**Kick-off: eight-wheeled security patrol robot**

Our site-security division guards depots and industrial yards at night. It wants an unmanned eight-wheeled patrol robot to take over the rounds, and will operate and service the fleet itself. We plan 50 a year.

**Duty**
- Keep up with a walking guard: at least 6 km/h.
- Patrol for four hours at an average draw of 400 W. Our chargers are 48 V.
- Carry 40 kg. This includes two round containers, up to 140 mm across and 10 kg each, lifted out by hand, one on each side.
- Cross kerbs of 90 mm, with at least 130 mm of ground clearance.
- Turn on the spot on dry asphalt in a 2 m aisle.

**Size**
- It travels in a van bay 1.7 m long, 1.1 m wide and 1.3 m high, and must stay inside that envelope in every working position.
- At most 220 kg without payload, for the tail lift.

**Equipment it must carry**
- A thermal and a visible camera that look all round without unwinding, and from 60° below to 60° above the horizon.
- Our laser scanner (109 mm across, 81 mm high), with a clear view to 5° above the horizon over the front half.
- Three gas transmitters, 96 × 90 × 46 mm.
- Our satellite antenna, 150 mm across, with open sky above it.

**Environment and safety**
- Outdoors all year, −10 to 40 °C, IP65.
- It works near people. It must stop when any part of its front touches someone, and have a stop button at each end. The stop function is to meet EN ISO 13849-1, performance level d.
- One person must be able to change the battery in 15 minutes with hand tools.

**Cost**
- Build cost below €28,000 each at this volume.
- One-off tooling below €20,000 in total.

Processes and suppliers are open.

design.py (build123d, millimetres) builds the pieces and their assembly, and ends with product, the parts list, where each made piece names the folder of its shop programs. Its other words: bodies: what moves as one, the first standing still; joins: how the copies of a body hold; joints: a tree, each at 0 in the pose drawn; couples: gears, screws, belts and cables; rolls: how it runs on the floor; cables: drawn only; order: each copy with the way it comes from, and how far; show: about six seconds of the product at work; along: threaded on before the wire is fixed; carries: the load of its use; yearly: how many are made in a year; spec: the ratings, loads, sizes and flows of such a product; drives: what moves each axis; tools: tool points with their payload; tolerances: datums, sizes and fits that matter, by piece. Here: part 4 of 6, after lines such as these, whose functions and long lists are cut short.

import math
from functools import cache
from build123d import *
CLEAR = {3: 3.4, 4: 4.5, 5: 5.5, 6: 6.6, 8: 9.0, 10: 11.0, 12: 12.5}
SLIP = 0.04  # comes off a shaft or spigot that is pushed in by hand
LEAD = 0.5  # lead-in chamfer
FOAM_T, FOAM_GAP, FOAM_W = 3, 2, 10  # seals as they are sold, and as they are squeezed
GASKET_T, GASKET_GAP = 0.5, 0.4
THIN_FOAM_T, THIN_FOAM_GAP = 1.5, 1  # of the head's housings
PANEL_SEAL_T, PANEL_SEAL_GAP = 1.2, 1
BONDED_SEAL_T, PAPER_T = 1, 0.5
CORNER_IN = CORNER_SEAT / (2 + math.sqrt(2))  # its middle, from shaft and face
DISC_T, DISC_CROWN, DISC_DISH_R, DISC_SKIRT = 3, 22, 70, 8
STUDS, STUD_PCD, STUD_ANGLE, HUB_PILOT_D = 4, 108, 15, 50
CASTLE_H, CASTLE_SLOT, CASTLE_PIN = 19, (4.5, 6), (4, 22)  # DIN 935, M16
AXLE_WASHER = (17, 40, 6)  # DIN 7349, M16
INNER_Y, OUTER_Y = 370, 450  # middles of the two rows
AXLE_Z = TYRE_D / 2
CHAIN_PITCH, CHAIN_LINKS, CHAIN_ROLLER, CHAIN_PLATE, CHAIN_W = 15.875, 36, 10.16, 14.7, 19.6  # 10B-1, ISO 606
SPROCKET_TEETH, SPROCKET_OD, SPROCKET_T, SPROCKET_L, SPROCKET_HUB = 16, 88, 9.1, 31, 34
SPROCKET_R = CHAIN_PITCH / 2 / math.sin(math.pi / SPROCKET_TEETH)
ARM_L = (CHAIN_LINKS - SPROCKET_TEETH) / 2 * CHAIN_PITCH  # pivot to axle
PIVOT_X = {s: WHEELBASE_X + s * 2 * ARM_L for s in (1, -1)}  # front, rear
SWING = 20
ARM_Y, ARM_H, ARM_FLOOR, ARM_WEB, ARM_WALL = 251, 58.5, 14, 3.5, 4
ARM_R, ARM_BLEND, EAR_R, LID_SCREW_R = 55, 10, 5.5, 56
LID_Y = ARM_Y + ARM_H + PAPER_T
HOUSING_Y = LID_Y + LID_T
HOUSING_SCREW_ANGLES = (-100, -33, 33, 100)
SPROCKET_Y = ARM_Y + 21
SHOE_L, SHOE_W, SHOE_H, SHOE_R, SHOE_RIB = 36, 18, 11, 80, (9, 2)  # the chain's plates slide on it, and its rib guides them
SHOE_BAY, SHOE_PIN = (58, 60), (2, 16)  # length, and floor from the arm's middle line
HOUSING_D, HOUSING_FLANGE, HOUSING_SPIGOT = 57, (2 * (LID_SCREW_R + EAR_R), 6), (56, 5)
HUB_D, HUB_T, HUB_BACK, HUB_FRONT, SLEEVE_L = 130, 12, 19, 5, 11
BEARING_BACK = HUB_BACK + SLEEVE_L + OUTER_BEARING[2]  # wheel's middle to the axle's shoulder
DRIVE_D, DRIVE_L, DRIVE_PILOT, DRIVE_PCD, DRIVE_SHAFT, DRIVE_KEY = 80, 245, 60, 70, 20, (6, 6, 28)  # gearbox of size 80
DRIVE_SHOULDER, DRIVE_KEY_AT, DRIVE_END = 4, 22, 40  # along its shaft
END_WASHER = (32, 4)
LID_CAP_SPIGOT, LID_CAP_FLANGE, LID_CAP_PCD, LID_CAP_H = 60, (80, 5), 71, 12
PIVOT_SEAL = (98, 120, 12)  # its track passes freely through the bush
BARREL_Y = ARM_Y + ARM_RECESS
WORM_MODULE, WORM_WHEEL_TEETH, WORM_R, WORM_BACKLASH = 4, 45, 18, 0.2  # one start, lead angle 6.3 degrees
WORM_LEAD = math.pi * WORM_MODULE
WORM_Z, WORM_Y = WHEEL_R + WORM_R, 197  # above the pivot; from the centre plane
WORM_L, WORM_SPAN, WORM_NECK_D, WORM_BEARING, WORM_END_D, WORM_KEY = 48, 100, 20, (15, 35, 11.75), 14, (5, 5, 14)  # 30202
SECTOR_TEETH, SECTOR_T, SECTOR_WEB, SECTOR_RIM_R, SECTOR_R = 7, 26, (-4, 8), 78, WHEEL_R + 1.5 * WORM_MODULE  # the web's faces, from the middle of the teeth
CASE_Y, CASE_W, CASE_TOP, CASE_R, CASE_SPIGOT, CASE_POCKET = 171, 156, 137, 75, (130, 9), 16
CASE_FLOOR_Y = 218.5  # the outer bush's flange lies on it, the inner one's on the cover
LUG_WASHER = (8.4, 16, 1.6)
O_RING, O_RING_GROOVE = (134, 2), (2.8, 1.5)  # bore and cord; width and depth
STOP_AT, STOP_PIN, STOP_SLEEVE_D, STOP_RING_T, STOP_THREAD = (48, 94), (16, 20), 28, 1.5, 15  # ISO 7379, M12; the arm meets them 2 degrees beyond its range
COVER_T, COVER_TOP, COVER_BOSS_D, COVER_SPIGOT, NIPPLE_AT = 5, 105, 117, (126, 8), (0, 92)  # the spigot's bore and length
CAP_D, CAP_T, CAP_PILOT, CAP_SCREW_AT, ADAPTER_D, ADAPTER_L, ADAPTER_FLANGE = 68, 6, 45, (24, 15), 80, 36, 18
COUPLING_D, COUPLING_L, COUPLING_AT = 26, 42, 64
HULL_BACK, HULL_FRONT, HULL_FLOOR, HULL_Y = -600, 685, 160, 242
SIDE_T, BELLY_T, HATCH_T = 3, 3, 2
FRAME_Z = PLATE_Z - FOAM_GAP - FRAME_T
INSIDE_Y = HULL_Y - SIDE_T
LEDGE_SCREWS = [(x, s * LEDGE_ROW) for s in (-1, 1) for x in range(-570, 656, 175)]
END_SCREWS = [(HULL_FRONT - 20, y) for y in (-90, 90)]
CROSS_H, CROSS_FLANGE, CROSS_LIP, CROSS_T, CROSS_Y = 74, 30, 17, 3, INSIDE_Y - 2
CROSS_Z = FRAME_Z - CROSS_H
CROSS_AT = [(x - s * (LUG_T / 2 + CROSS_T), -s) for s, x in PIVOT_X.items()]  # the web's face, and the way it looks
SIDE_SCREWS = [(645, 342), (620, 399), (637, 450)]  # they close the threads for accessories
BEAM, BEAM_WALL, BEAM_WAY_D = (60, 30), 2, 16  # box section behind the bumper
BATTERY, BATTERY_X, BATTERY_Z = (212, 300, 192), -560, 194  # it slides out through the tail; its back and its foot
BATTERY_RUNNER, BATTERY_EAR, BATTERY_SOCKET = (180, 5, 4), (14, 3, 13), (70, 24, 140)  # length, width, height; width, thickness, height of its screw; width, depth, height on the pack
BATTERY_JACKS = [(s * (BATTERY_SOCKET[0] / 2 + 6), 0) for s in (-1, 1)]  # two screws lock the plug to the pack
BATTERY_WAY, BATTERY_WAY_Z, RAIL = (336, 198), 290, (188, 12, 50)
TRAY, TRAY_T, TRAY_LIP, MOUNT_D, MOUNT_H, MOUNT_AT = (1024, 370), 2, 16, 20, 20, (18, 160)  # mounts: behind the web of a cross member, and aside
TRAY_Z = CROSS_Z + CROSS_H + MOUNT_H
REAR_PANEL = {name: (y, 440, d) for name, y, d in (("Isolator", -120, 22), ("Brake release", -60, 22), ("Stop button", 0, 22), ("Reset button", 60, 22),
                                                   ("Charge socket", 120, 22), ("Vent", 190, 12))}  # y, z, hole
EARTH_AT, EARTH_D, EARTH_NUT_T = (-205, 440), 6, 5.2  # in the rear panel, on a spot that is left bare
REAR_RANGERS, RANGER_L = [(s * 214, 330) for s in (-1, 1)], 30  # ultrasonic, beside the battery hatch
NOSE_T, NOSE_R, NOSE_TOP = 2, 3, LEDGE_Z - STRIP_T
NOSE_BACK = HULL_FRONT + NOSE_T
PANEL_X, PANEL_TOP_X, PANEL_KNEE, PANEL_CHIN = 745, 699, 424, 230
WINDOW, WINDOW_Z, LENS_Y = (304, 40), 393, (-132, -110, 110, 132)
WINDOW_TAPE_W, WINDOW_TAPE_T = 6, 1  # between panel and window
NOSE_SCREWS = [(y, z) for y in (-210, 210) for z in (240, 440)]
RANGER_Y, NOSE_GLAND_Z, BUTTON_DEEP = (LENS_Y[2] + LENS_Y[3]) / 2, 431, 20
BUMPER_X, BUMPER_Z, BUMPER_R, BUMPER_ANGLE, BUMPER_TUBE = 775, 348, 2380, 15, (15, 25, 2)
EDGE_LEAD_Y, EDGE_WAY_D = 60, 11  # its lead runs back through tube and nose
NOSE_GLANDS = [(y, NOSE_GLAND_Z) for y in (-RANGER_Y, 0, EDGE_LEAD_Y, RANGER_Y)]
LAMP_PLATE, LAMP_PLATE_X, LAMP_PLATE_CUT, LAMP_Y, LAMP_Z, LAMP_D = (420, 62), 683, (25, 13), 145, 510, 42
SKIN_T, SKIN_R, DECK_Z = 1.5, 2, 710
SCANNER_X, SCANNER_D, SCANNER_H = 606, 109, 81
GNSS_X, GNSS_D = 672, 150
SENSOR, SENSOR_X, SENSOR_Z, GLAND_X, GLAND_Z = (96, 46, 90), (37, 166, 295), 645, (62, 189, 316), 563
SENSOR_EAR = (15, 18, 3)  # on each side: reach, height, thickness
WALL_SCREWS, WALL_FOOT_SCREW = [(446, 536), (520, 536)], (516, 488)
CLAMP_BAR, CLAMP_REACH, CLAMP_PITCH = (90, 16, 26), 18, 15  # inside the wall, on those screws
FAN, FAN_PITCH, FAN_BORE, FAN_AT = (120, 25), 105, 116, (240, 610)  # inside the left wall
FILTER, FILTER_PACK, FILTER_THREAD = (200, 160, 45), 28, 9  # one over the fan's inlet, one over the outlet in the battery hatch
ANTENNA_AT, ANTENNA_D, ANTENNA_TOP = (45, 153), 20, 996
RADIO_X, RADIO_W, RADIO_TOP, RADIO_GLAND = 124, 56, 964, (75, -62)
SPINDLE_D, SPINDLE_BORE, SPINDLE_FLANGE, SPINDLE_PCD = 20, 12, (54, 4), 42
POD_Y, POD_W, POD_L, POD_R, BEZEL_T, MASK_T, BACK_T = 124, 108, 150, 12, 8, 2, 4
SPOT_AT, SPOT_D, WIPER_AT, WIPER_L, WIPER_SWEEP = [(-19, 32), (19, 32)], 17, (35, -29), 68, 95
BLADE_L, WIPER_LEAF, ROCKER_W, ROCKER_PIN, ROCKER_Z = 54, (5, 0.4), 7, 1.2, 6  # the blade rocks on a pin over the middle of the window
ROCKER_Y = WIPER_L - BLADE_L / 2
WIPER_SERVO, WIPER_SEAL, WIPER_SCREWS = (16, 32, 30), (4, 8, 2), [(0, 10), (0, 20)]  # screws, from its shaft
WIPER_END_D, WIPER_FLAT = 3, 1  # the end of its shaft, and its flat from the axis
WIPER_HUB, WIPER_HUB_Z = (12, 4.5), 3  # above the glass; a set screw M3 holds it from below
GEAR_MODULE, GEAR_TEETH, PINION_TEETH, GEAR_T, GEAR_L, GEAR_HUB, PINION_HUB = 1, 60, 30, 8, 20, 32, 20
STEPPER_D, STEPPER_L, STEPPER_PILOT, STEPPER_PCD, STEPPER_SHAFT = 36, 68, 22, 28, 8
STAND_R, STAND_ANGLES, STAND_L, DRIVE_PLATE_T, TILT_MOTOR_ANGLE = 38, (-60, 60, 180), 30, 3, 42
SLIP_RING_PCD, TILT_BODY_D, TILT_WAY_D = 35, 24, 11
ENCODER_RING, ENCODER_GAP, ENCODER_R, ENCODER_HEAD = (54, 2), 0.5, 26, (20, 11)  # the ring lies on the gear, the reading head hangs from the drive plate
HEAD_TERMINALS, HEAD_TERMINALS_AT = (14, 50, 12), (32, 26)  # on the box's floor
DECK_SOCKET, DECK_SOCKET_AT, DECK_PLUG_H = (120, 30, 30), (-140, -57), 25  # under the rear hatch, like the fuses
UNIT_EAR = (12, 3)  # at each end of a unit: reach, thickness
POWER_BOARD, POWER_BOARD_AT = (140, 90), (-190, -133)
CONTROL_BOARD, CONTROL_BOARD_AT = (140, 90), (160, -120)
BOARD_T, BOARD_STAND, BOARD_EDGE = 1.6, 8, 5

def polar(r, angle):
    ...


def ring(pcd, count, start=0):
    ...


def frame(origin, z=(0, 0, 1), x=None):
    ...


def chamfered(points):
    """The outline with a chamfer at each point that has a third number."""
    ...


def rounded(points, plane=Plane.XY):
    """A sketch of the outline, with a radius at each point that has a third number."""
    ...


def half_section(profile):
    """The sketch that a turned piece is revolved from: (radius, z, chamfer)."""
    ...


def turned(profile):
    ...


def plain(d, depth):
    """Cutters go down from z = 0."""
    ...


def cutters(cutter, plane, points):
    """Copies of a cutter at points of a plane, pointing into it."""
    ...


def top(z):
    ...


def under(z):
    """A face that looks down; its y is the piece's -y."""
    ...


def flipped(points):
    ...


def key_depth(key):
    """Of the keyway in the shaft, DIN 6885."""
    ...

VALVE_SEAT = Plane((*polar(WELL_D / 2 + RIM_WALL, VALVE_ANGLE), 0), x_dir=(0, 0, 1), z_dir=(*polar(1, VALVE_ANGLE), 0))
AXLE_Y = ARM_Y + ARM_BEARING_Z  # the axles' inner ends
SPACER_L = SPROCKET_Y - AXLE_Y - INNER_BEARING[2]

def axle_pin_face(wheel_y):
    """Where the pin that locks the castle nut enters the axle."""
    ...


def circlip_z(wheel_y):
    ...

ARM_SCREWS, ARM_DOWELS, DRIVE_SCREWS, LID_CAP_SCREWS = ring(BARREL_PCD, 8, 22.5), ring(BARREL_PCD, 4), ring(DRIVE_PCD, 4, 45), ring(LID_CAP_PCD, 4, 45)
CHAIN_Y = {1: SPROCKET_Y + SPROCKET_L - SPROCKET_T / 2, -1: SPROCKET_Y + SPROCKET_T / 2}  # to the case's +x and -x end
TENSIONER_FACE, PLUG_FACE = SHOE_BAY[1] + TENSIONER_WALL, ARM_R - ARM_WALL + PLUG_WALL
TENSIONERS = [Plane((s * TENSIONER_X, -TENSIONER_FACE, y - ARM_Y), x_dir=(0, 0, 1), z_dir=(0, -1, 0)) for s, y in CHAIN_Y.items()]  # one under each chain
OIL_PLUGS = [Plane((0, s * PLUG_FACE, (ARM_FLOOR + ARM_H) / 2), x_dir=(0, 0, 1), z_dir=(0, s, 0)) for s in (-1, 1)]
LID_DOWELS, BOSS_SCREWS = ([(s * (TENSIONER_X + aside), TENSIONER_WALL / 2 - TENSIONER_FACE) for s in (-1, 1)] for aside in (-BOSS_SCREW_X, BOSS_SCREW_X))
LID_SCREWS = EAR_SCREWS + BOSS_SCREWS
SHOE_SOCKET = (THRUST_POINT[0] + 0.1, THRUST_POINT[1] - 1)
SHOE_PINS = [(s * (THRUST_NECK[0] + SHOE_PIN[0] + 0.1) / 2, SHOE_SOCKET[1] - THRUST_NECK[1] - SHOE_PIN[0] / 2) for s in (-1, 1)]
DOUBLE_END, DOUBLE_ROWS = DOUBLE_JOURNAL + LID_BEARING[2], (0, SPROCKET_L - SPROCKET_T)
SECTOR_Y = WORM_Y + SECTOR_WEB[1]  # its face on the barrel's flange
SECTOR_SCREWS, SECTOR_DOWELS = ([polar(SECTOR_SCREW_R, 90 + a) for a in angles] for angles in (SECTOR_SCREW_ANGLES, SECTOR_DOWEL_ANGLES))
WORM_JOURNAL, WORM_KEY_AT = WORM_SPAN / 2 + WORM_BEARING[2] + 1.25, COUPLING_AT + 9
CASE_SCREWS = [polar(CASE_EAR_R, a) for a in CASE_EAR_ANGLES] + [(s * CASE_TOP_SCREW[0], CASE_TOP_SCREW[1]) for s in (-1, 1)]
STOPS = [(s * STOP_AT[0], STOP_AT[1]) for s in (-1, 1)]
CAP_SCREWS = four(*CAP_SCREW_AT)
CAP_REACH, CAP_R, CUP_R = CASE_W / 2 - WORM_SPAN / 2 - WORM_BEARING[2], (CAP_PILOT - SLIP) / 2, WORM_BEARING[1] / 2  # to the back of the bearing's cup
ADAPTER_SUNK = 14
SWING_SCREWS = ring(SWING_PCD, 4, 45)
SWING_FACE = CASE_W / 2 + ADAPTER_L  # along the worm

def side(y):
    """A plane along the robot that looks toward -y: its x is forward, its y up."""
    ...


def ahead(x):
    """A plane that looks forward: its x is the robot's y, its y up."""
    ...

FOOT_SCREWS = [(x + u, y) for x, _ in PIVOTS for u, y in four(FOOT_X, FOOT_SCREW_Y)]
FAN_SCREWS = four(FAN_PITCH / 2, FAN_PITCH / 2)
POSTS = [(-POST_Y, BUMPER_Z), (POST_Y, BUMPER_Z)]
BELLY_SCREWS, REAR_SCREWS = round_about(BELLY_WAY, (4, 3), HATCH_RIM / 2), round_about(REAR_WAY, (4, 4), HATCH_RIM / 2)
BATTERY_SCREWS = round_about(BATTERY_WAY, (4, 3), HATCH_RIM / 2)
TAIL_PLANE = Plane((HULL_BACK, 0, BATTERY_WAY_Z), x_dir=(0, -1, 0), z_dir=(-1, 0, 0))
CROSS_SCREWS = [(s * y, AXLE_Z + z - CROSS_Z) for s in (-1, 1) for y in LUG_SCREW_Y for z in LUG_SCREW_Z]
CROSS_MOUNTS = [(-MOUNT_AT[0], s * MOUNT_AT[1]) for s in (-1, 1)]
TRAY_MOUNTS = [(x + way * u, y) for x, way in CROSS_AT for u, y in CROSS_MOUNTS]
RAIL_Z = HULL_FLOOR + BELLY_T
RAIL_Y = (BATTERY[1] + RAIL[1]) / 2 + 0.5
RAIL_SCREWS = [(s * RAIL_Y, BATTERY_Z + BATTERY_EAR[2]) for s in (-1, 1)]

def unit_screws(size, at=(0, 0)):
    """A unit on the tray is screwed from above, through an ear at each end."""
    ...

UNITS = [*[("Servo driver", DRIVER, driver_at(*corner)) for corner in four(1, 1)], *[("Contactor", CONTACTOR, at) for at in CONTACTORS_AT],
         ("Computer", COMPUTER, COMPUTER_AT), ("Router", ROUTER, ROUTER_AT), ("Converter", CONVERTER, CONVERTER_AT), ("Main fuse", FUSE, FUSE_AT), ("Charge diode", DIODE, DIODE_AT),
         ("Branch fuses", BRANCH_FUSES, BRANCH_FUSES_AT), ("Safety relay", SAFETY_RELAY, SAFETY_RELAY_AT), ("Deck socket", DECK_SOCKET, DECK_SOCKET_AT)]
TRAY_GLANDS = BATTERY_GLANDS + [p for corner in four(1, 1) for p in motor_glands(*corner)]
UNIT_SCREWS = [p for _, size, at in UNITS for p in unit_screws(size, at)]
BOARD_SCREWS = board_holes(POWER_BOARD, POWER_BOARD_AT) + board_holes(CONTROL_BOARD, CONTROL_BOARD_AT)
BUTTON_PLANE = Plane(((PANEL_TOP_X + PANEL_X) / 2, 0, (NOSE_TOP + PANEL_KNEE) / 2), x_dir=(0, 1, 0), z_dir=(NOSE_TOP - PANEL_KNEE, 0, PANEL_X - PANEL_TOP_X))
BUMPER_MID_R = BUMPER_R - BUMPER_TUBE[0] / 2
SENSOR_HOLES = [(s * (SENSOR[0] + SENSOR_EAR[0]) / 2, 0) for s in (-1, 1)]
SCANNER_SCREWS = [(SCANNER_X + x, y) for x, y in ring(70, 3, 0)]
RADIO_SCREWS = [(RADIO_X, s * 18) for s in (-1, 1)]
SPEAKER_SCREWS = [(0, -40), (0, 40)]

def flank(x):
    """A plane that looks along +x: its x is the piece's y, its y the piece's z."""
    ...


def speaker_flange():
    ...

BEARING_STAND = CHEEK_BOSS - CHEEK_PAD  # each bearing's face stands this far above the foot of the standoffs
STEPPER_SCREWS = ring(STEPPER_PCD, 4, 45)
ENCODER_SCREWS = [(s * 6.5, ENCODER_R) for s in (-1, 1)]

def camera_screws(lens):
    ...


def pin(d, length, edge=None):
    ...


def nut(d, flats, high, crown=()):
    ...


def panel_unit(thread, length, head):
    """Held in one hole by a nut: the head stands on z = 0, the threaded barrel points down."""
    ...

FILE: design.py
def make_lamp():
    return turned([(0, -24), (15, -24, 1), (15, 0), (LAMP_D / 2, 0), (LAMP_D / 2, 4, 1.5), (14, 4), (14, 1), (0, 1)])


def make_lamp_lens():
    return turned([(0, 1), (14, 1), (14, 4), (9, 5.5), (0, 6)])


def gland(thread, bore, flats, high):
    """With the bore of its thickest cable; the dome nut closes it on a thinner one."""
    with BuildPart() as piece:
        revolve(half_section([(bore / 2, -8), (thread / 2, -8, 0.8), (thread / 2, 7), (flats / 2, 7, 0.8), (flats / 2, high - 4), (bore / 2 + 1.5, high), (bore / 2, high)]), Axis.Z)
        add([Pos(0, 0, z) * nut(thread - 1, flats, 4) for z in (0, 8)])
    return piece.part


def make_antenna_base():
    return panel_unit(16, 14, [(14, 0), (14, 6, 1), (ANTENNA_D / 2 + 1, 6), (ANTENNA_D / 2 + 1, 42, 1), (8, 42), (8, 26)])


def make_antenna_rod():
    high = ANTENNA_TOP - DECK_Z - PANEL_SEAL_GAP
    return turned([(0, 27), (8, 27, LEAD), (8, 42), (ANTENNA_D / 2, 42), (ANTENNA_D / 2, high - 14), (ANTENNA_D / 2 + 1, high - 14), (ANTENNA_D / 2 + 1, high, 3), (0, high)])


def make_satellite_antenna():
    return panel_unit(16, 16, [(GNSS_D / 2, 0), (GNSS_D / 2, 2), (GNSS_D / 2 - 6, 4), (30, 5)])


def make_radio():
    high = RADIO_TOP - DECK_Z
    with BuildPart() as radio:
        with BuildSketch():
            RectangleRounded(RADIO_W, RADIO_W + 6, 8)
        extrude(amount=high - 18)
        with BuildSketch(top(high - 18)):
            RectangleRounded(RADIO_W, RADIO_W + 6, 8)
        with BuildSketch(top(high)):
            RectangleRounded(RADIO_W - 22, RADIO_W - 16, 5)
        loft()
        with BuildSketch(top(high - 21)):  # the cap's seam
            Rectangle(2 * RADIO_W, 2 * RADIO_W)
            RectangleRounded(RADIO_W - 1.6, RADIO_W + 4.4, 7.2, mode=Mode.SUBTRACT)
        extrude(amount=1, mode=Mode.SUBTRACT)
        add(cutters(plain(4, 10), under(0), [(x - RADIO_X, y) for x, y in RADIO_SCREWS]), mode=Mode.SUBTRACT)
    return radio.part


def make_transmitter():
    """Its back lies on z = 0, its y is up."""
    w, deep, h = SENSOR
    with BuildPart() as box:
        with BuildSketch():
            RectangleRounded(w, h, 7)
        extrude(amount=deep)
        fillet(box.edges().group_by(Axis.Z)[-1], 3)
        with BuildSketch(top(deep - 15)):  # the lid's seam
            Rectangle(w + 2, h + 2)
            RectangleRounded(w - 1.6, h - 1.6, 6.2, mode=Mode.SUBTRACT)
        extrude(amount=1, mode=Mode.SUBTRACT)
        with Locations((-26, -h / 2 - 8, deep - 26)):  # its own gland
            Cylinder(9, 18, rotation=(90, 0, 0))
        with BuildSketch():
            RectangleRounded(w + 2 * SENSOR_EAR[0], SENSOR_EAR[1], 6)
        extrude(amount=SENSOR_EAR[2])
        add(cutters(plain(CLEAR[4], SENSOR_EAR[2]), top(SENSOR_EAR[2]), SENSOR_HOLES), mode=Mode.SUBTRACT)
    return box.part


def make_scanner():
    """Hangs from z = 0."""
    r = SCANNER_D / 2
    with BuildPart() as scanner:
        revolve(half_section([(0, 0), (r, 0, 1), (r, -20), (r - 2, -21), (r - 2, 14 - SCANNER_H), (r, 13 - SCANNER_H), (r, -SCANNER_H, 4), (0, -SCANNER_H)]), Axis.Z)
        add(cutters(plain(4, 10), top(0), [(x - SCANNER_X, y) for x, y in SCANNER_SCREWS]), mode=Mode.SUBTRACT)
    return scanner.part


def make_front_ranger():
    """Sender and receiver; z = 0 lies on the back of the window."""
    with BuildPart() as ranger:
        with BuildSketch():
            SlotCenterToCenter(LENS_Y[3] - LENS_Y[2], 26)
        extrude(amount=-22)
        add([Pos(s * (LENS_Y[3] - LENS_Y[2]) / 2, 0) * turned([(0, 0), (8, 0), (8, 4.5, 0.6), (5.5, 4.5), (5, 3.5), (0, 3.5)]) for s in (-1, 1)])
    return ranger.part


def make_rear_ranger():
    return panel_unit(16, RANGER_L, [(11, 0), (11, 6, 1)])


def make_fan():
    """It draws in through z = 0."""
    wide, deep = FAN
    with BuildPart() as fan:
        with BuildSketch():
            RectangleRounded(wide, wide, 6)
            Circle(FAN_BORE / 2, mode=Mode.SUBTRACT)
        extrude(amount=deep)
        with Locations((0, 0, deep)):
            Cylinder(21, deep - 2, align=(Align.CENTER, Align.CENTER, Align.MAX))
            with PolarLocations(0, 2, 45, 180):  # struts
                Box(FAN_BORE + 2, 4, 3, align=(Align.CENTER, Align.CENTER, Align.MAX))
        with Locations(*[Rot(0, 0, 360 * k / 7) * Pos(36, 0, 11.5) * Rot(35, 0, 0) for k in range(7)]):  # blades
            Box(38, 26, 1.5)
        add(cutters(plain(CLEAR[4], deep), top(deep), FAN_SCREWS), mode=Mode.SUBTRACT)
    return fan.part


def make_air_filter():
    """Its gasket lies on z = 0, and its rain hood is open toward -y."""
    wide, high, deep = FILTER
    with BuildPart() as unit:
        with BuildSketch():
            RectangleRounded(wide, high, 6)
        extrude(amount=deep)
        fillet(unit.edges().group_by(Axis.Z)[-1], 1.5)
        with Locations((0, -6, FILTER_PACK)):
            Box(wide - 14, high, deep - FILTER_PACK - 2, align=(Align.CENTER, Align.CENTER, Align.MIN), mode=Mode.SUBTRACT)
        with BuildSketch(top(FILTER_PACK)):
            with GridLocations(0, 14, 1, 8):
                Rectangle(wide - 24, 11)
        extrude(amount=FILTER_THREAD + 3 - FILTER_PACK, mode=Mode.SUBTRACT)
        add(cutters(plain(FAN_BORE, FILTER_THREAD + 5), under(0), [(0, 0)]) + cutters(plain(4, FILTER_THREAD), under(0), FAN_SCREWS), mode=Mode.SUBTRACT)
    return unit.part


def make_speaker():
    """Its magnet passes back through z = 0."""
    with BuildPart() as speaker:
        extrude(speaker_flange(), 3)
        revolve(half_section([(0, -22), (16, -22, 1), (16, -10), (25, 0), (31, 3), (31, 7), (28, 7), (9, 0), (0, 3)]), Axis.Z)
        add(cutters(plain(CLEAR[3], 3), top(3), SPEAKER_SCREWS), mode=Mode.SUBTRACT)
    return speaker.part


CLAMP_X = sum(x for x, _ in WALL_SCREWS) / 2
CLAMP_SCREWS = [(x - CLAMP_X, 0) for x, _ in WALL_SCREWS]


def make_clamp_bar():
    """Grips three cables, which run along its y."""
    with BuildPart() as bar:
        with BuildSketch():
            RectangleRounded(*CLAMP_BAR[:2], 3)
        extrude(amount=CLAMP_BAR[2])
        add(cutters(plain(4, 9), under(0), CLAMP_SCREWS) + cutters(plain(4, CLAMP_BAR[1]), side(-CLAMP_BAR[1] / 2), [(k * CLAMP_PITCH, CLAMP_REACH) for k in (-1, 0, 1)]), mode=Mode.SUBTRACT)
    return bar.part


def make_battery():
    """Its back, with handle, socket and two ears, lies on x = 0."""
    long, wide, high = BATTERY
    with BuildPart() as battery:
        Box(*BATTERY, align=(Align.MIN, Align.CENTER, Align.MIN))
        fillet(battery.edges().filter_by(Axis.X).group_by(Axis.Z)[-1], 6)
        with BuildSketch():
            Rectangle(BATTERY_RUNNER[0], wide + 2 * BATTERY_RUNNER[1], align=(Align.MIN, Align.CENTER))
            chamfer(vertices().group_by(Axis.X)[-1], 4)
        extrude(amount=BATTERY_RUNNER[2])
        with BuildSketch(ahead(0)):
            with Locations((0, BATTERY_EAR[2])):
                RectangleRounded(wide + 2 * BATTERY_EAR[0], 16, 4)
            with Locations(*[(y, BATTERY_EAR[2]) for y, _ in RAIL_SCREWS]):
                Circle(CLEAR[6] / 2, mode=Mode.SUBTRACT)
        extrude(amount=-BATTERY_EAR[1])
        with BuildSketch(top(high / 2)):  # handle, for two hands
            RectangleRounded(68, 220, 16)
            RectangleRounded(52, 204, 8, mode=Mode.SUBTRACT)
        extrude(amount=-16)
        extrude(battery_contacts().moved(Pos(0, 0, BATTERY_SOCKET[2])), 16, mode=Mode.SUBTRACT)
        add(cutters(plain(4, 9), ahead(9), [(y, BATTERY_SOCKET[2]) for y, _ in BATTERY_JACKS]), mode=Mode.SUBTRACT)  # M4
    return battery.part


def battery_contacts():
    """The shrouded pair, keyed by two cut corners."""
    return rounded(chamfered([(-26, -9, 5), (26, -9, 5), (26, 9), (-26, 9)]), ahead(0))


def make_battery_plug():
    """Angled: its leads leave upward. A screw in each ear locks it to the pack."""
    with BuildPart() as plug:
        with BuildSketch(ahead(0)):
            RectangleRounded(BATTERY_SOCKET[0], 40, 5)
        extrude(amount=-BATTERY_SOCKET[1])
        with BuildSketch(ahead(0)):
            RectangleRounded(BATTERY_SOCKET[0] + 2 * UNIT_EAR[0], 20, 4)
            with Locations(*BATTERY_JACKS):
                Circle(CLEAR[4] / 2, mode=Mode.SUBTRACT)
        extrude(amount=-UNIT_EAR[1])
        extrude(battery_contacts(), 15)
    return plug.part


def terminal_x(size, count, k):
    return (k + 0.5 - count / 2) * (size[0] - 20) / count


def tray_unit(size, fins=0, terminals=0):
    """A case with cooling fins on top, and a row of terminals on each long side."""
    long, wide, high = size
    with BuildPart() as case:
        Box(*size, align=(Align.CENTER, Align.CENTER, Align.MIN))
        fillet(case.edges().filter_by(Axis.Z), 3)
        if fins:
            with Locations(*[((k + 0.5 - fins / 2) * (long - 10) / fins, 0, high) for k in range(fins)]):
                Box(6, wide, 16, mode=Mode.SUBTRACT)
        if terminals:
            with Locations(*[(terminal_x(size, terminals, k), 0, 13) for k in range(terminals)]):
                Box(18, wide + 24, 12)
        Box(long + 2 * UNIT_EAR[0], wide - 6, UNIT_EAR[1], align=(Align.CENTER, Align.CENTER, Align.MIN))
        add(cutters(plain(CLEAR[4], UNIT_EAR[1]), top(UNIT_EAR[1]), unit_screws(size)), mode=Mode.SUBTRACT)
    return case.part


JACK_SCREWS = [(s * (DECK_SOCKET[0] / 2 - 6), 0) for s in (-1, 1)]


def deck_contacts(play=0.0):
    """The insert that holds them, keyed by two cut corners."""
    x, y = DECK_SOCKET[0] / 2 - 14 + play, DECK_SOCKET[1] / 2 - 4 + play
    return rounded(chamfered([(-x, -y, 5), (x, -y, 5), (x, y), (-x, y)]))


def make_deck_socket():
    with BuildPart() as socket:
        add(tray_unit(DECK_SOCKET, 0, 5))
        extrude(Pos(0, 0, DECK_SOCKET[2]) * deck_contacts(0.1), -9, mode=Mode.SUBTRACT)
        add(cutters(plain(4, 9), top(DECK_SOCKET[2]), JACK_SCREWS), mode=Mode.SUBTRACT)
    return socket.part


def make_deck_plug():
    long, wide, _ = DECK_SOCKET
    with BuildPart() as plug:
        add(tray_unit((long - 2 * UNIT_EAR[0], wide, DECK_PLUG_H)))
        extrude(deck_contacts(), -8)
    return plug.part


ENCODER_Z = 1 + GEAR_T + ENCODER_RING[1] + ENCODER_GAP


def make_encoder_head():
    """z = 0 lies under the drive plate."""
    with BuildPart() as head:
        with BuildSketch():
            with Locations((0, ENCODER_R)):
                RectangleRounded(*ENCODER_HEAD, 2)
        extrude(amount=ENCODER_Z + BEARING_STAND - STAND_L)
        add(cutters(plain(3, 7), top(0), ENCODER_SCREWS), mode=Mode.SUBTRACT)
    return head.part


def make_head_terminals():
    with BuildPart() as block:
        Box(*HEAD_TERMINALS, align=(Align.CENTER, Align.CENTER, Align.MIN))
        chamfer(block.edges().filter_by(Axis.Y).group_by(Axis.Z)[-1], 1)
    return block.part


def make_stepper():
    """With its planetary gearbox; the shaft points to -z."""
    with BuildPart() as motor:
        revolve(half_section([(4.1, -2), (STEPPER_PILOT / 2 - 0.02, -2, 0.3), (STEPPER_PILOT / 2 - 0.02, 0), (STEPPER_D / 2, 0, 0.5), (STEPPER_D / 2, 34), (0, 34), (0, 10), (4.1, 10)]), Axis.Z)
        with BuildSketch(top(34)):
            RectangleRounded(35, 35, 8)
        extrude(amount=STEPPER_L - 34)
        add(cutters(plain(3, 7), under(0), STEPPER_SCREWS), mode=Mode.SUBTRACT)
    return motor.part


def make_stepper_shaft():
    with BuildPart() as shaft:
        revolve(half_section([(0, -28), (STEPPER_SHAFT / 2 - 0.01, -28, LEAD), (STEPPER_SHAFT / 2 - 0.01, 9.9), (0, 9.9)]), Axis.Z)
        with Locations((STEPPER_SHAFT / 2, 0, -19)):
            Box(2, STEPPER_SHAFT, 20, mode=Mode.SUBTRACT)  # flat
    return shaft.part


def make_slip_ring():
    with BuildPart() as capsule:
        revolve(half_section([(6.1, 0), (22, 0), (22, 2.5), (11, 2.5), (11, 28, 1), (0, 28), (0, 12), (6.1, 12)]), Axis.Z)
        add(cutters(plain(CLEAR[3], 2.5), top(2.5), ring(SLIP_RING_PCD, 3, 60)), mode=Mode.SUBTRACT)
    return capsule.part


def make_slip_ring_rotor():
    r = SPINDLE_BORE / 2 - 0.05
    return turned([(0, -17), (r, -17, LEAD), (r, 11.9), (0, 11.9)])


def grommet(hole, length):
    r = hole / 2 + 0.15
    return turned([(r - 1.3, 1.2, 0.4), (r + 1.5, 1.2, 0.4), (r + 1.5, 0), (r, 0), (r, -length, 0.4), (r - 1.3, -length)])


def make_light_sensor():
    return turned([(0, -8), (1.95, -8, 0.3), (1.95, 0), (3.5, 0), (3.5, MASK_T, 0.2), (0, MASK_T)])


def camera(lens, body):
    """z = 0 lies on the back of the bezel."""
    with BuildPart() as module:
        with BuildSketch():
            RectangleRounded(lens[1] + 4, lens[1] + 18, 5)
        extrude(amount=-6)
        revolve(half_section([(0, 2), (lens[1] / 2 - 6, 1), (lens[1] / 2 - 5, 4), (lens[1] / 2 - 2.5, 4), (lens[1] / 2 - 2.5, -30), (0, -30)]), Axis.Z)
        with BuildSketch(top(-30)):
            RectangleRounded(*body[:2], 3)
        extrude(amount=-body[2])
        add(cutters(plain(3, 6), top(0), camera_screws((0, lens[1]))), mode=Mode.SUBTRACT)
    return module.part


def make_wiper_motor():
    """A position servo; z = 0 lies on the back of the bezel."""
    wide, long, deep = WIPER_SERVO
    with BuildPart() as servo:
        with BuildSketch():
            with Locations((0, (long - wide) / 2)):
                RectangleRounded(wide, long, 2)
        extrude(amount=-deep)
        revolve(half_section([(0, 0), (WIPER_SEAL[1] / 2 - 0.02, 0), (WIPER_SEAL[1] / 2 - 0.02, 3.5, 0.3), (0, 3.5)]), Axis.Z)
        add(cutters(plain(WIPER_SEAL[0] + 0.1, 9.5), top(3.5), [(0, 0)]) + cutters(plain(3, 8), top(0), WIPER_SCREWS), mode=Mode.SUBTRACT)
    return servo.part


WIPER_SET_Z, WIPER_SET_L = WIPER_HUB_Z + WIPER_HUB[1] / 2, WIPER_HUB[0] / 2 - WIPER_FLAT


def wiper_shaft_end(play=0):
    with BuildSketch() as outline:
        Circle((WIPER_END_D - play) / 2)
        with Locations((0, play / 2 - WIPER_FLAT)):
            Rectangle(WIPER_END_D, WIPER_END_D, align=(Align.CENTER, Align.MAX), mode=Mode.SUBTRACT)  # flat
    return outline.sketch


def make_wiper_shaft():
    with BuildPart() as shaft:
        add(pin(WIPER_SEAL[0], 16))
        extrude(Pos(0, 0, 15) * wiper_shaft_end(SLIP), 6)
    return shaft.part


def make_wiper_arm():
    """z = 0 is the glass. Hub, leaf spring and eye, drawn as they sit: free, the leaf stands 3 nearer the glass, so it presses with 1 N, at 280 MPa."""
    wide, thick = WIPER_LEAF
    eye = ROCKER_PIN / 2 + 0.03
    with BuildPart() as arm:
        with BuildSketch(top(WIPER_HUB_Z)):
            Circle(WIPER_HUB[0] / 2)
            add(wiper_shaft_end(), mode=Mode.SUBTRACT)
        extrude(amount=WIPER_HUB[1])
        add(cutters(plain(3, WIPER_SET_L + SLIP), side(-WIPER_HUB[0] / 2), [(0, WIPER_SET_Z)]), mode=Mode.SUBTRACT)  # M3
        with BuildSketch(flank(0)):
            with Locations((ROCKER_Y, ROCKER_Z + eye)):
                Rectangle(ROCKER_Y - 4, thick, align=(Align.MAX, Align.MIN))
            with Locations((ROCKER_Y, ROCKER_Z)):
                Circle(eye + thick)
                Circle(eye - 0.01, mode=Mode.SUBTRACT)
        extrude(amount=wide / 2, both=True)
    return arm.part


def make_wiper_rocker():
    """Carries the blade, and rocks on its pin in the arm's eye, so that the lip presses evenly from end to end."""
    with BuildPart() as rocker:
        with BuildSketch(top(3)):
            with Locations((0, ROCKER_Y)):
                SlotCenterToCenter(BLADE_L, ROCKER_W, rotation=90)
        extrude(amount=1.5)
        with Locations((0, ROCKER_Y, ROCKER_Z)):
            Box(ROCKER_W, 5, 3)
            Box(WIPER_LEAF[0] + 0.2, 5, 3, mode=Mode.SUBTRACT)
            Cylinder(ROCKER_PIN / 2, ROCKER_W, rotation=(0, 90, 0))
    return rocker.part


def make_wiper_blade():
    """The spring lays its lip over by 0.3."""
    with BuildPart() as blade:
        extrude(rounded([(-1.5, 3), (-0.3, -0.3), (0.3, -0.3), (1.5, 3)], side(WIPER_L)), BLADE_L, dir=(0, -1, 0))
    return blade.part


# ================================================================ Where each copy goes, in the order of assembly
PLACES, BODIES, JOINS = {}, {"hull": []}, []
UP, DOWN = (0, 0, 1), (0, 0, -1)
TURN_OVER = Rot(180, 0, 0)
KEY_ON_X = frame((0, 0, 0), z=(1, 0, 0), x=(0, 0, 1))


def turn(place, way):
    return tuple(round(v, 5) + 0.0 for v in (place * Pos(*way)).position - place.position)


def point(place, *at):
    return tuple(round(v, 3) + 0.0 for v in (place * Pos(*at)).position)


def at(plane, points):
    return [(plane.location if isinstance(plane, Plane) else plane) * Pos(*p) for p in points]


def copy_of(piece, place, body):
    PLACES.setdefault(piece, []).append(place)
    name = f"{piece}-{len(PLACES[piece])}"
    BODIES.setdefault(body, []).append(name)
    return name


class Bench:
    """The steps by which one assembly is built up."""

    def __init__(self, name, body="hull"):
        self.name, self.body, self.steps = name, body, []

    def step(self, names, place, way, travel, **more):
        self.steps.append({"put": names, **({"from": turn(place, way), "travel": travel} if self.steps and "path" not in more and "in_place" not in more else {}), **more})

    def fit(self, piece, places, way=UP, travel=40, body=None, join=None, to=(), **more):
        """Copies of a piece, all from one way, which is given in the piece's own frame."""
        places = [places] if isinstance(places, Location) else places
        names = [copy_of(piece, place, body or self.body) for place in places]
        self.step(names, places[0], way, travel, **more)
        JOINS.extend([name, other, join] for name in names for other in ([to] if isinstance(to, str) else to))
        return names[0]

    def fit_unit(self, parts, place, way=UP, travel=40):
        """The parts of one bought unit, as (piece, body), and the angle by which one of them is turned."""
        names = [copy_of(piece, place * Rot(0, 0, sum(angle)), body or self.body) for piece, body, *angle in parts]
        self.step(names, place, way, travel)
        return names

    def fit_bearing(self, kind, place, shaft_body, housing_body, way=UP, travel=40):
        return self.fit_unit([(f"{kind} inner ring", shaft_body), (f"{kind} outer ring", housing_body)], place, way, travel)

    def fit_group(self, other, place=Location(), way=UP, travel=100, **more):
        self.steps.append({"group": other.name, "steps": other.steps})
        self.step([f"@{other.name}"], place, way, travel, **more)

    def fit_screws(self, name, plane, points, body=None, **more):
        return self.fit(SCREW_NAMES[name], at(plane, points), travel=int(name.split("x")[1]) + 5, body=body, **more)

    def fit_sealed_screws(self, name, plane, points, **more):
        """Through a wall that is wetted."""
        self.fit(f"Bonded seal M{name.split(' M')[1].split('x')[0]}", at(plane, points), travel=10, **more)
        self.fit_screws(name, plane, [(*p, BONDED_SEAL_T) for p in points], **more)

    def fit_clinch_nuts(self, d, plane, points, sheet, kind="Clinch nut"):
        self.fit(f"{kind} M{d}", at(plane, points), travel=6, join="press", to=sheet)

    def fit_blind_nuts(self, d, plane, points, sheet):
        self.fit_clinch_nuts(d, plane, points, sheet, "Blind clinch nut")

    def fit_gasket(self, piece, place, gap=GASKET_GAP, free=GASKET_T, **more):
        """As thick as it is cut, in the gap above z = 0 to which it is squeezed."""
        self.fit(piece, place * Pos(0, 0, (gap - free) / 2), **more)

    def fit_foam(self, piece, place, d, screws, travel=40):
        self.fit_gasket(piece, place, FOAM_GAP, FOAM_T, travel=travel)
        self.fit(f"Spacer M{d}", at(place, screws), travel=10)

    def fit_thin_foam(self, piece, place, screws, **more):
        self.fit_gasket(piece, place, THIN_FOAM_GAP, THIN_FOAM_T, **more)
        self.fit("Spacer M3x1", at(place, screws), travel=10, **more)

    def fit_in_panel(self, piece, thread, plane, points, thickness, travel=50, nut_path=None, **more):
        places = at(plane, points)
        self.fit(f"Sealing washer {thread}", [p * Pos(0, 0, (PANEL_SEAL_GAP - PANEL_SEAL_T) / 2) for p in places], travel=10)
        self.fit(piece, [p * Pos(0, 0, PANEL_SEAL_GAP) for p in places], travel=travel, **more)
        self.fit(f"Panel nut M{thread}", [p * Pos(0, 0, -thickness) * TURN_OVER for p in places], travel=travel - 5, **({"path": nut_path} if nut_path else {}))


SCREW_KINDS = {"ISO4762": "Cap screw", "ISO7380": "Button screw", "ISO10642": "Countersunk screw", "ISO4026": "Set screw"}
SCREW_NAMES = {f"{kind} {size}": f"{SCREW_KINDS[kind]} {size}" for kind, sizes in {
    "ISO4762": ["M3x8", "M3x10", "M4x35", "M5x16", "M5x20", "M5x30", "M6x10", "M6x16", "M6x20", "M8x16", "M8x25"],
    "ISO7380": ["M3x6", "M3x8", "M3x12", "M3x16", "M4x6", "M4x8", "M4x10", "M4x12", "M5x8", "M5x10", "M5x12", "M5x14", "M5x20", "M6x8", "M6x16", "M8x20"],
    "ISO10642": ["M3x12", "M3x16", "M4x8", "M5x16", "M5x20", "M6x16", "M6x40"],
    "ISO4026": ["M3x5", "M4x6", "M4x8", "M5x8"]}.items() for size in sizes}  # all are set with medium threadlocker, which also seals their threads
CORNERS = {"front right": (1, -1), "front left": (1, 1), "rear right": (-1, -1), "rear left": (-1, 1)}
WHEEL_TURNS = {1: (45, 60), -1: (22.5, 15)}  # outer and inner wheel, on whole teeth of their chains and flats of their axles
JOINTS, COUPLES, DRIVES, WHEELS = [], [], [], []
robot = Bench("robot")


def behind(plane, depth):
    """The far face of a sheet, with the same x; its y is turned round."""
    return plane.location * Pos(0, 0, -depth) * TURN_OVER


def hinge(name, on, place, span=None):
    JOINTS.append({"name": name, "type": "hinge", "on": on, "moves": name, "at": point(place, 0, 0, 0), "axis": turn(place, UP), **({"range": span} if span else {})})


def outer_face(s, y):
    """A side face of the hull, looking outward, and the points (x, z) on it."""
    plane = Plane((0, s * y, 0), x_dir=(1, 0, 0), z_dir=(0, s, 0))
    return plane, (lambda points: [(x, -s * z) for x, z in points])


def build_lower_hull():
    belly = robot.fit("Belly", Location())
    robot.fit_blind_nuts(5, top(HULL_FLOOR + BELLY_T), BELLY_SCREWS, belly)
    robot.fit_blind_nuts(5, behind(TAIL_PLANE, BELLY_T), BATTERY_SCREWS, belly)
    robot.fit("Earth stud", at(ahead(HULL_BACK + BELLY_T), [EARTH_AT]), way=DOWN, join="press", to=belly)
    robot.fit("Battery rail", [Pos(BATTERY_X + RAIL[0] / 2, s * RAIL_Y, RAIL_Z) * Rot(0, 0, 90 + 90 * s) for s in (-1, 1)], join="weld", to=belly)  # on a gauge that stands for the pack
    beam, sides = robot.fit("Bumper beam", frame((HULL_FRONT - BELLY_T, 0, BUMPER_Z), z=(-1, 0, 0), x=UP), join="weld", to=belly), []
    for s, y in ((-1, -INSIDE_Y), (1, HULL_Y)):
        (plane, on), bench = outer_face(s, HULL_Y), Bench(f"side plate {len(sides) + 1}")
        sides.append(bench.fit("Side plate", side(y).location, join="weld", to=[belly, beam]))  # TIG, all round
        bench.fit_blind_nuts(5, behind(plane, SIDE_T), flipped(on(SIDE_SCREWS)), sides[-1])
        robot.fit_group(bench, way=(0, s, 0), travel=40)
    ledge = Bench("ledge")
    sheet = ledge.fit("Ledge frame", Pos(0, 0, FRAME_Z))
    ledge.fit("Ledge standoff", at(top(FRAME_Z), LEDGE_SCREWS), way=DOWN, travel=10, join="press", to=sheet)  # they stand up through the gasket, as its spacers
    ledge.fit_blind_nuts(5, under(FRAME_Z), flipped(END_SCREWS), sheet)
    robot.fit_group(ledge)
    JOINS.extend([sheet, other, "weld"] for other in (belly, *sides))


def build_pivot(corner, sx, sy):
    arm, worm_body = f"{corner} arm", f"{corner} worm"
    axis = frame((PIVOT_X[sx], 0, AXLE_Z), z=(0, sy, 0), x=(-sy, 0, 0))
    level = lambda y: axis * Pos(0, 0, y)
    worm_axis = axis * frame((0, WORM_Z, WORM_Y), z=(sx * sy, 0, 0), x=(0, -1, 0))
    along = lambda z: worm_axis * Pos(0, 0, z)
    pivot, barrel, motor = Bench(f"{corner} pivot"), Bench(f"{corner} barrel", arm), Bench(f"{corner} swing motor", worm_body)
    case = pivot.fit("Pivot case", level(INSIDE_Y))
    pivot.fit("Pivot bush", level(CASE_FLOOR_Y) * TURN_OVER, travel=70, join="press", to=case)
    tube = barrel.fit("Pivot barrel", level(BARREL_Y))
    barrel.fit("Dowel 6x20", at(level(SECTOR_Y - 10.5), SECTOR_DOWELS), way=DOWN, join="press", to=tube)
    sector = barrel.fit("Worm sector", level(WORM_Y), way=DOWN)
    barrel.fit_screws("ISO4762 M6x20", level(WORM_Y + SECTOR_WEB[0]) * TURN_OVER, flipped(SECTOR_SCREWS))
    barrel.fit("Dowel 5x14", at(level(BARREL_Y - 7.5), ARM_DOWELS), join="press", to=tube)
    pivot.fit_group(barrel, axis, DOWN, 110)
    worm = pivot.fit("Worm", worm_axis, travel=150, body=worm_body, lead=WORM_LEAD, at=point(worm_axis, 0, 0, 0))
    for end in (along(WORM_SPAN / 2), along(-WORM_SPAN / 2) * TURN_OVER):
        pivot.fit_unit([("Worm bearing cone", worm_body), ("Worm bearing cup", "hull")], end)
    cap = along(-CASE_W / 2) * TURN_OVER
    pivot.fit("Shim 25x35", cap * Pos(0, 0, -CAP_REACH))  # sets the play of the tapered bearings
    pivot.fit("Worm cap", cap)
    pivot.fit_screws("ISO4762 M5x16", cap * Pos(0, 0, CAP_T), CAP_SCREWS)
    key_r = WORM_END_D / 2 - key_depth(WORM_KEY)
    pivot.fit("Key 5x5x14", along(WORM_KEY_AT) * Pos(key_r, 0) * KEY_ON_X, body=worm_body, join="press", to=worm, path=[turn(worm_axis, (3.5, 0, 0)), turn(worm_axis, (0, 0, 30))])
    pivot.fit("Coupling", along(COUPLING_AT), body=worm_body)
    pivot.fit("Motor adapter", along(CASE_W / 2), travel=60)
    pivot.fit_screws("ISO4762 M5x30", along(SWING_FACE - ADAPTER_SUNK), CAP_SCREWS)
    drive = motor.fit_unit([("Swing gearmotor", "hull"), ("Swing gearmotor shaft", worm_body)], along(SWING_FACE))
    motor.fit("Key 5x5x14", along(COUPLING_AT + 30) * Pos(key_r, 0) * KEY_ON_X, travel=10, join="press", to=drive[1])
    pivot.fit_group(motor, worm_axis, UP, 40)
    pivot.fit_screws("ISO4762 M5x20", along(SWING_FACE + 8), SWING_SCREWS)
    cover = Bench(f"{corner} pivot cover")
    cover.fit("Pivot bush", level(CASE_Y), join="press", to=cover.fit("Pivot cover", level(CASE_Y)))
    pivot.fit_group(cover, axis, DOWN, 40)  # on flange sealant, like cap and adapter; mesh, bushes and tapered bearings are packed with 80 g of polyglycol worm gear grease
    pivot.fit_screws("ISO4762 M5x16", level(CASE_Y - COVER_T) * TURN_OVER, flipped(CASE_SCREWS))
    pivot.fit("Grease nipple", level(CASE_Y - COVER_T) * Pos(*NIPPLE_AT) * TURN_OVER, travel=10)
    pivot.fit("Pivot seal", level(INSIDE_Y + CASE_SPIGOT[1] - PIVOT_SEAL[2]), join="press", to=case)  # last, back first over the barrel's lead-in, with its lip toward the weather
    pivot.fit("Pivot O-ring", level(INSIDE_Y - O_RING_GROOVE[1] + O_RING[1] / 2), travel=20)
    robot.fit_group(pivot, path=[(0, -sy * 30, 0), (0, 0, 330)])
    robot.fit_sealed_screws("ISO7380 M6x16", level(HULL_Y), CASE_SCREWS)
    robot.fit("Stop sealing ring", at(level(HULL_Y), STOPS), travel=10)
    robot.fit("Stop sleeve", at(level(HULL_Y), STOPS))
    robot.fit("Stop pin", at(level(HULL_Y + STOP_RING_T), STOPS), travel=50)
    hinge(arm, "hull", level(BARREL_Y), [-SWING, SWING])
    hinge(worm_body, "hull", worm_axis)
    COUPLES.append({"follows": worm_body, "drive": arm, "ratio": sx * sy * WORM_WHEEL_TEETH, "between": [worm, sector]})
    # Motor and gearing give 1.27 N m x 20 x 0.94 x 45 x 0.5 = 540 N m, and the driver holds them to the peak; at rest the motor's brake holds the worm.
    # A kerb under full drive asks 330 N m: 210 MPa on the flanks, of 400 that the bronze bears. A drop of 100 asks 630 N m: 290 MPa, and 95 MPa at the roots.
    # That drop puts 4 kN on an outer wheel: 18 kN on the outer bush, which is 10 MPa of the 80 that it bears. The bushes' friction adds a quarter to the torque that lifts.
    DRIVES.append({"joint": arm, "by": drive, "rated": 330, "peak": 500, "speed": 15, "brake": True})


def build_frames():
    """A drop of 100 tilts a pivot case with 830 N m. Its lug and feet take that as 3 kN along the cross member and the belly; if only one side lands,
    the cross member also bends, with 415 N m: 65 MPa, and 4 kN at a screw. The side plates are loaded in their own plane."""
    for s in (-1, 1):
        plane, on = outer_face(s, HULL_Y)
        robot.fit("Shim 8x14", at(top(HULL_FLOOR + BELLY_T), [p for p in FOOT_SCREWS if p[1] * s > 0]), path=[(0, -s * 100, 0), (0, 0, 330)])  # 0.5 to 1.5 thick, as the gap is found
        robot.fit_screws("ISO7380 M5x8", plane, on(SIDE_SCREWS))
    robot.fit_sealed_screws("ISO7380 M8x20", under(HULL_FLOOR), FOOT_SCREWS)
    for k, (x, way) in enumerate(CROSS_AT, 1):
        place, member = Pos(x, 0, CROSS_Z) * Rot(0, 0, 90 - 90 * way), Bench(f"cross member {k}")
        sheet = member.fit("Cross member", place)
        member.fit_clinch_nuts(6, place * under(CROSS_H - CROSS_T).location, flipped(CROSS_MOUNTS), sheet)
        member.fit("Tray mount", at(place * Pos(0, 0, CROSS_H), CROSS_MOUNTS))
        robot.fit_group(member, travel=150)
        robot.fit("Washer M8", at(place * ahead(0).location, CROSS_SCREWS), travel=20)
        robot.fit_screws("ISO4762 M8x16", place * ahead(LUG_WASHER[2]).location, CROSS_SCREWS)


def wheel_places(corner, sx, sy):
    """Of the outer and the inner wheel: body, kind, distance from the centre plane, axis, and the axle as it is turned."""
    axis = frame((PIVOT_X[sx], 0, AXLE_Z), z=(0, sy, 0), x=(1, 0, 0))
    return [(f"{corner} {row} wheel", kind, y, axis * Pos(x, 0) * Rot(0, 0, 90 - 90 * math.copysign(1, x)), axis * Pos(x, 0) * Rot(0, 0, angle))
            for row, kind, y, x, angle in zip(("outer", "inner"), ("Long", "Short"), (OUTER_Y, INNER_Y), (ARM_L, -ARM_L), WHEEL_TURNS[sx])]

def build_arm(corner, sx, sy):
    arm, shaft = f"{corner} arm", f"{corner} drive"
    axis = frame((PIVOT_X[sx], 0, AXLE_Z), z=(0, sy, 0), x=(1, 0, 0))
    level = lambda y: axis * Pos(0, 0, y)
    upright = lambda y: level(y) * Rot(0, 0, 90 + 90 * sy)  # one case serves both sides, with its tensioners below
    floor, bench = level(ARM_Y + ARM_FLOOR), Bench(f"{corner} chain case", arm)
    case = bench.fit("Arm case", upright(ARM_Y))
    drive = bench.fit_unit([("Drive gearmotor", arm, 90 + 90 * sy), ("Drive gearmotor shaft", shaft)], level(BARREL_Y), way=DOWN, travel=60)
    bench.fit_screws("ISO10642 M6x16", floor, DRIVE_SCREWS)
    bench.fit("Key 6x6x28", level(BARREL_Y + DRIVE_KEY_AT) * Pos(DRIVE_SHAFT / 2 - key_depth(DRIVE_KEY), 0) * KEY_ON_X, body=shaft, join="press", to=drive[1], path=[turn(axis, (4, 0, 0)), turn(axis, (0, 0, 50))])
    for k, face in enumerate(TENSIONERS, 1):  # they are set from outside, with the lid on
        place, unit = upright(ARM_Y) * face.location, Bench(f"{corner} tensioner {k}", arm)
        back = place * Pos(0, 0, SPROCKET_R + CHAIN_PLATE / 2 + SHOE_H - TENSIONER_FACE)
        lying = back * frame((0, 0, 0), z=(1, 0, 0), x=(0, -1, 0))
        shoe = unit.fit("Chain shoe", lying)
        unit.fit("Chain tensioner", back * Pos(0, 0, -SHOE_SOCKET[1]), travel=15)
        unit.fit("Shoe pin", at(lying * Pos(0, 0, -SHOE_PIN[1] / 2), SHOE_PINS), travel=20, join="press", to=shoe)
        bench.fit_group(unit, path=[turn(place, (0, 0, -55)), turn(axis, (0, 0, 60))])  # screwed out through the wall
        bench.fit("Sealing nut", place)
    for face in OIL_PLUGS:  # 0.25 l of gear oil SAE 90 go in last; the lower runs dip in it
        bench.fit("Bonded seal M10", upright(ARM_Y) * face.location, travel=10)
        bench.fit("Oil plug", upright(ARM_Y) * face.offset(BONDED_SEAL_T).location, travel=15)
    robot.fit_group(bench, axis, UP, 310)  # with flange sealant on the barrel's end, as on the gearbox's face
    robot.fit_screws("ISO10642 M5x20", floor, ARM_SCREWS, arm)
    double = robot.fit("Double sprocket", level(SPROCKET_Y), body=shaft)
    robot.fit("End washer", level(SPROCKET_Y + DOUBLE_END), body=shaft)
    robot.fit_screws("ISO10642 M6x40", level(SPROCKET_Y + DOUBLE_END + END_WASHER[1]), [(0, 0)], shaft)
    hinge(arm.replace("arm", "drive"), arm, level(SPROCKET_Y))
    DRIVES.append({"joint": shaft, "by": drive, "rated": 80, "peak": 160, "speed": 450, "brake": True})  # the driver limits the current to what the gearbox bears
    # If one wheel takes it all, its chain pulls 2.0 kN rated (29 MPa in the joints), 2.7 kN where the tyre slips and 3.9 kN at the peak; it breaks at 22.2.
    axles = {}
    for (body, kind, y, centre, spun), angle in zip(wheel_places(corner, sx, sy), WHEEL_TURNS[sx]):
        robot.fit_bearing("Inner axle bearing", centre * Pos(0, 0, AXLE_Y), body, arm, travel=60)
        unit, way = Bench(f"{body} axle", body), 1 if y == OUTER_Y else -1
        row, in_mesh = -sy * way, spun * Rot(0, 0, next(flat for flat in (0, 60, 120) if (angle + flat) % (360 / SPROCKET_TEETH) == 0))
        axles[body] = unit.fit(f"{kind} axle", spun * Pos(0, 0, AXLE_Y))
        wheel = unit.fit("Wheel sprocket", in_mesh * (Pos(0, 0, SPROCKET_Y + SPROCKET_L) * TURN_OVER if row > 0 else Pos(0, 0, SPROCKET_Y)), way=(0, 0, row), travel=55)
        unit.fit("Axle spacer", spun * Pos(0, 0, SPROCKET_Y - SPACER_L), way=DOWN)
        robot.fit_group(unit, axis, UP, 60)
        chain = robot.fit("Chain", level(CHAIN_Y[row]) * Rot(0, 0, 90 - 90 * way), body=arm, in_place="wound")  # laid on open, and closed by its link
        hinge(body, arm, centre * Pos(0, 0, y))
        COUPLES.append({"follows": body, "drive": shaft, "between": [wheel, double], "belt": chain})
    robot.fit("Dowel 4x12", at(upright(ARM_Y + ARM_H - 7), LID_DOWELS), body=arm, join="press", to=case)
    robot.fit("Arm gasket", upright(ARM_Y + ARM_H), travel=170, body=arm)
    robot.fit("Arm lid", upright(LID_Y), travel=170, body=arm)
    robot.fit_screws("ISO10642 M5x16", upright(HOUSING_Y), LID_SCREWS, arm)
    robot.fit_bearing("Lid bearing", level(LID_Y), shaft, arm)
    cap = Bench(f"{corner} lid cap", arm)
    cap.fit("Lid cap", level(HOUSING_Y))
    cap.fit("Lid cap O-ring", level(HOUSING_Y - CORNER_IN), way=DOWN, travel=10)
    robot.fit_group(cap, axis, UP, 30)
    robot.fit_screws("ISO7380 M4x10", level(HOUSING_Y + LID_CAP_FLANGE[1]), LID_CAP_SCREWS, arm)
    for body, kind, y, centre, spun in wheel_places(corner, sx, sy):
        unit, hub = Bench(f"{body} housing", arm), Bench(f"{body} hub", body)
        housing = unit.fit(f"{kind} axle housing", centre * Pos(0, 0, HOUSING_Y))
        unit.fit_bearing("Outer axle bearing", centre * Pos(0, 0, y - BEARING_BACK), body, arm)
        unit.fit("Circlip", centre * Pos(0, 0, HOUSING_Y + circlip_z(y)), travel=20, join="snap", to=housing)
        unit.fit("Housing O-ring", centre * Pos(0, 0, HOUSING_Y - CORNER_IN), way=DOWN, travel=10)
        unit.fit("Axle seal", centre * Pos(0, 0, y - HUB_BACK - 2) * TURN_OVER, way=DOWN, join="press", to=housing)
        robot.fit_group(unit, axis, UP, y - HOUSING_Y + 50)
        robot.fit_screws("ISO7380 M5x20", centre * Pos(0, 0, HOUSING_Y + HOUSING_FLANGE[1]), [polar(LID_SCREW_R, a) for a in HOUSING_SCREW_ANGLES], arm)
        robot.fit("Seal sleeve", spun * Pos(0, 0, y - HUB_BACK - SLEEVE_L), travel=70, body=body)  # with sealant in its bore
        hub.fit("Hub", spun * Pos(0, 0, y))
        hub.fit("Wheel stud", at(spun * Pos(0, 0, y + 26 - HUB_T), ring(STUD_PCD, STUDS, 45)))
        robot.fit_group(hub, axis, UP, 60)
        robot.fit("Axle washer", spun * Pos(0, 0, y + HUB_FRONT), body=body)
        # 150 N m on the nut clamp hub, sleeve and bearing ring with 50 kN: 135 MPa on the hub, 215 on the collar. That holds 110 N m, the tyre's grip,
        # by friction on the sleeve, and 330 N m of skid moment; the hexagon alone bears the drive with 55 MPa, and its peak with 110.
        robot.fit("Axle nut", spun * Pos(0, 0, y + HUB_FRONT + AXLE_WASHER[2]), body=body)
        robot.fit("Axle pin", spun * Pos(0, 0, AXLE_Y) * axle_pin_face(y).offset(-8 - CASTLE_PIN[1] / 2).location, travel=25, body=body, join="press", to=axles[body])


def build_wheel(body, y, spun):
    place, wheel = spun * Pos(0, 0, y) * Rot(0, 0, 120), Bench(body, body)
    rim = wheel.fit("Rim", place)
    wheel.fit("Wheel disc", place, travel=60, join="weld", to=rim)  # TIG, on the inner side
    wheel.fit("Tyre valve", place * VALVE_SEAT.location, travel=35, join="press", to=rim)  # pulled through from inside the tyre, where its foot snaps in
    WHEELS.append([body, wheel.fit("Tyre", place, travel=80)])  # levered over the flange by way of the well, and seated by its air
    robot.fit_group(wheel, place, UP, 150)
    robot.fit("Wedge washer", at(place * Pos(0, 0, DISC_T), ring(STUD_PCD, STUDS, STUD_ANGLE)), travel=20, body=body)
    robot.fit("Wheel nut", at(place * Pos(0, 0, DISC_T + 2), ring(STUD_PCD, STUDS, STUD_ANGLE)), body=body)


def build_nose():
    nose, bumper, forward = Bench("nose"), Bench("bumper"), (1, 0, 0)
    back = nose.fit("Nose back", ahead(HULL_FRONT).location)
    nose.fit_clinch_nuts(6, ahead(NOSE_BACK), NOSE_SCREWS, back)
    cheeks = [nose.fit(name, Location(), way=forward, travel=80, join="weld", to=back) for name in ("Left cheek", "Right cheek")]
    panel = nose.fit("Nose panel", Location(), way=forward, travel=80, join="weld", to=[back, *cheeks])
    bond = ahead(PANEL_X - NOSE_T - WINDOW_TAPE_T).location * Pos(0, WINDOW_Z)
    tape = nose.fit("Window tape", bond, way=DOWN, travel=70, join="glue", to=panel)  # after painting, on primer
    inside = bond * Pos(0, 0, -3)
    window = nose.fit("Nose window", inside, way=DOWN, travel=70, join="glue", to=tape)
    nose.fit("Front ranger", at(inside, [(s * RANGER_Y, 0) for s in (-1, 1)]), way=DOWN, travel=70, join="glue", to=window)
    nose.fit_in_panel("Stop button", 22, BUTTON_PLANE, [(0, 0)], NOSE_T)
    nose.fit("Nose grommet", at(ahead(PANEL_X), [(EDGE_LEAD_Y, BUMPER_Z)]), travel=10, join="press", to=panel)
    inside = behind(ahead(HULL_FRONT), BELLY_T)
    robot.fit_in_panel("Gland M12", 12, inside, flipped(NOSE_GLANDS), BELLY_T, 20, path=[(-60, 0, 0), (0, 0, 110)])
    robot.fit_group(nose, way=forward, travel=80)
    robot.fit_sealed_screws("ISO4762 M6x10", inside, flipped(NOSE_SCREWS), path=[(-85, 0, 0), (0, 0, 260)])
    centre = Pos(BUMPER_X - BUMPER_R, 0, BUMPER_Z)
    tube = bumper.fit("Bumper", centre)
    bumper.fit("Bumper post", at(ahead(HULL_FRONT), POSTS), way=DOWN, join="weld", to=tube)
    bumper.fit("Safety edge", centre, way=forward, travel=10, join="glue", to=tube)
    for s in (-1, 1):
        bumper.fit("Tube plug", centre * Rot(0, 0, s * BUMPER_ANGLE / 2) * frame((BUMPER_MID_R, 0, 0), z=(0, s, 0), x=(1, 0, 0)), join="press", to=tube)
    robot.fit_group(bumper, way=forward, travel=90)
    robot.fit_sealed_screws("ISO4762 M8x25", inside * Pos(0, 0, BEAM_WALL), flipped(POSTS), path=[(-95, 0, 0), (0, 0, 160)])


def build_electrics():
    rear = Plane((HULL_BACK, 0, 0), x_dir=(0, -1, 0), z_dir=(-1, 0, 0))
    for name, (y, z, thread) in REAR_PANEL.items():
        robot.fit_in_panel(name, thread, rear, [(-y, z)], BELLY_T)
    robot.fit_in_panel("Rear ranger", 16, rear, REAR_RANGERS, BELLY_T)
    stud = ahead(HULL_BACK + BELLY_T).location * Pos(*EARTH_AT)
    for piece, z in (("Nut M6", 0), ("Ring terminal", EARTH_NUT_T), ("Nut M6", EARTH_NUT_T + 1)):
        robot.fit(piece, stud * Pos(0, 0, z))
    tray, face = Bench("tray"), top(TRAY_Z + TRAY_T)
    sheet = tray.fit("Tray", Pos(0, 0, TRAY_Z))
    tray.fit("Board standoff", at(top(TRAY_Z), BOARD_SCREWS), way=DOWN, join="press", to=sheet)
    tray.fit_clinch_nuts(4, under(TRAY_Z), flipped(UNIT_SCREWS), sheet)
    tray.fit("Gland M16", at(face, TRAY_GLANDS))
    tray.fit("Panel nut M16", at(under(TRAY_Z), flipped(TRAY_GLANDS)))
    for name, _, where in UNITS:
        tray.fit(name, at(face, [where]))
    tray.fit_screws("ISO7380 M4x8", face.offset(UNIT_EAR[1]), UNIT_SCREWS)
    for name, where in (("Power board", POWER_BOARD_AT), ("Control board", CONTROL_BOARD_AT)):
        tray.fit(name, Pos(*where, TRAY_Z + BOARD_STAND))
    tray.fit_screws("ISO4762 M3x8", top(TRAY_Z + BOARD_STAND + BOARD_T), BOARD_SCREWS)
    robot.fit_group(tray)
    robot.fit_screws("ISO7380 M6x8", face, TRAY_MOUNTS)


def fit_hatch(name, plane, d, screws, thickness, screw):
    robot.fit_foam(f"{name} gasket", plane.location, d, screws)
    robot.fit(name, plane.offset(FOAM_GAP).location)
    robot.fit_screws(screw, plane.offset(FOAM_GAP + thickness), screws)
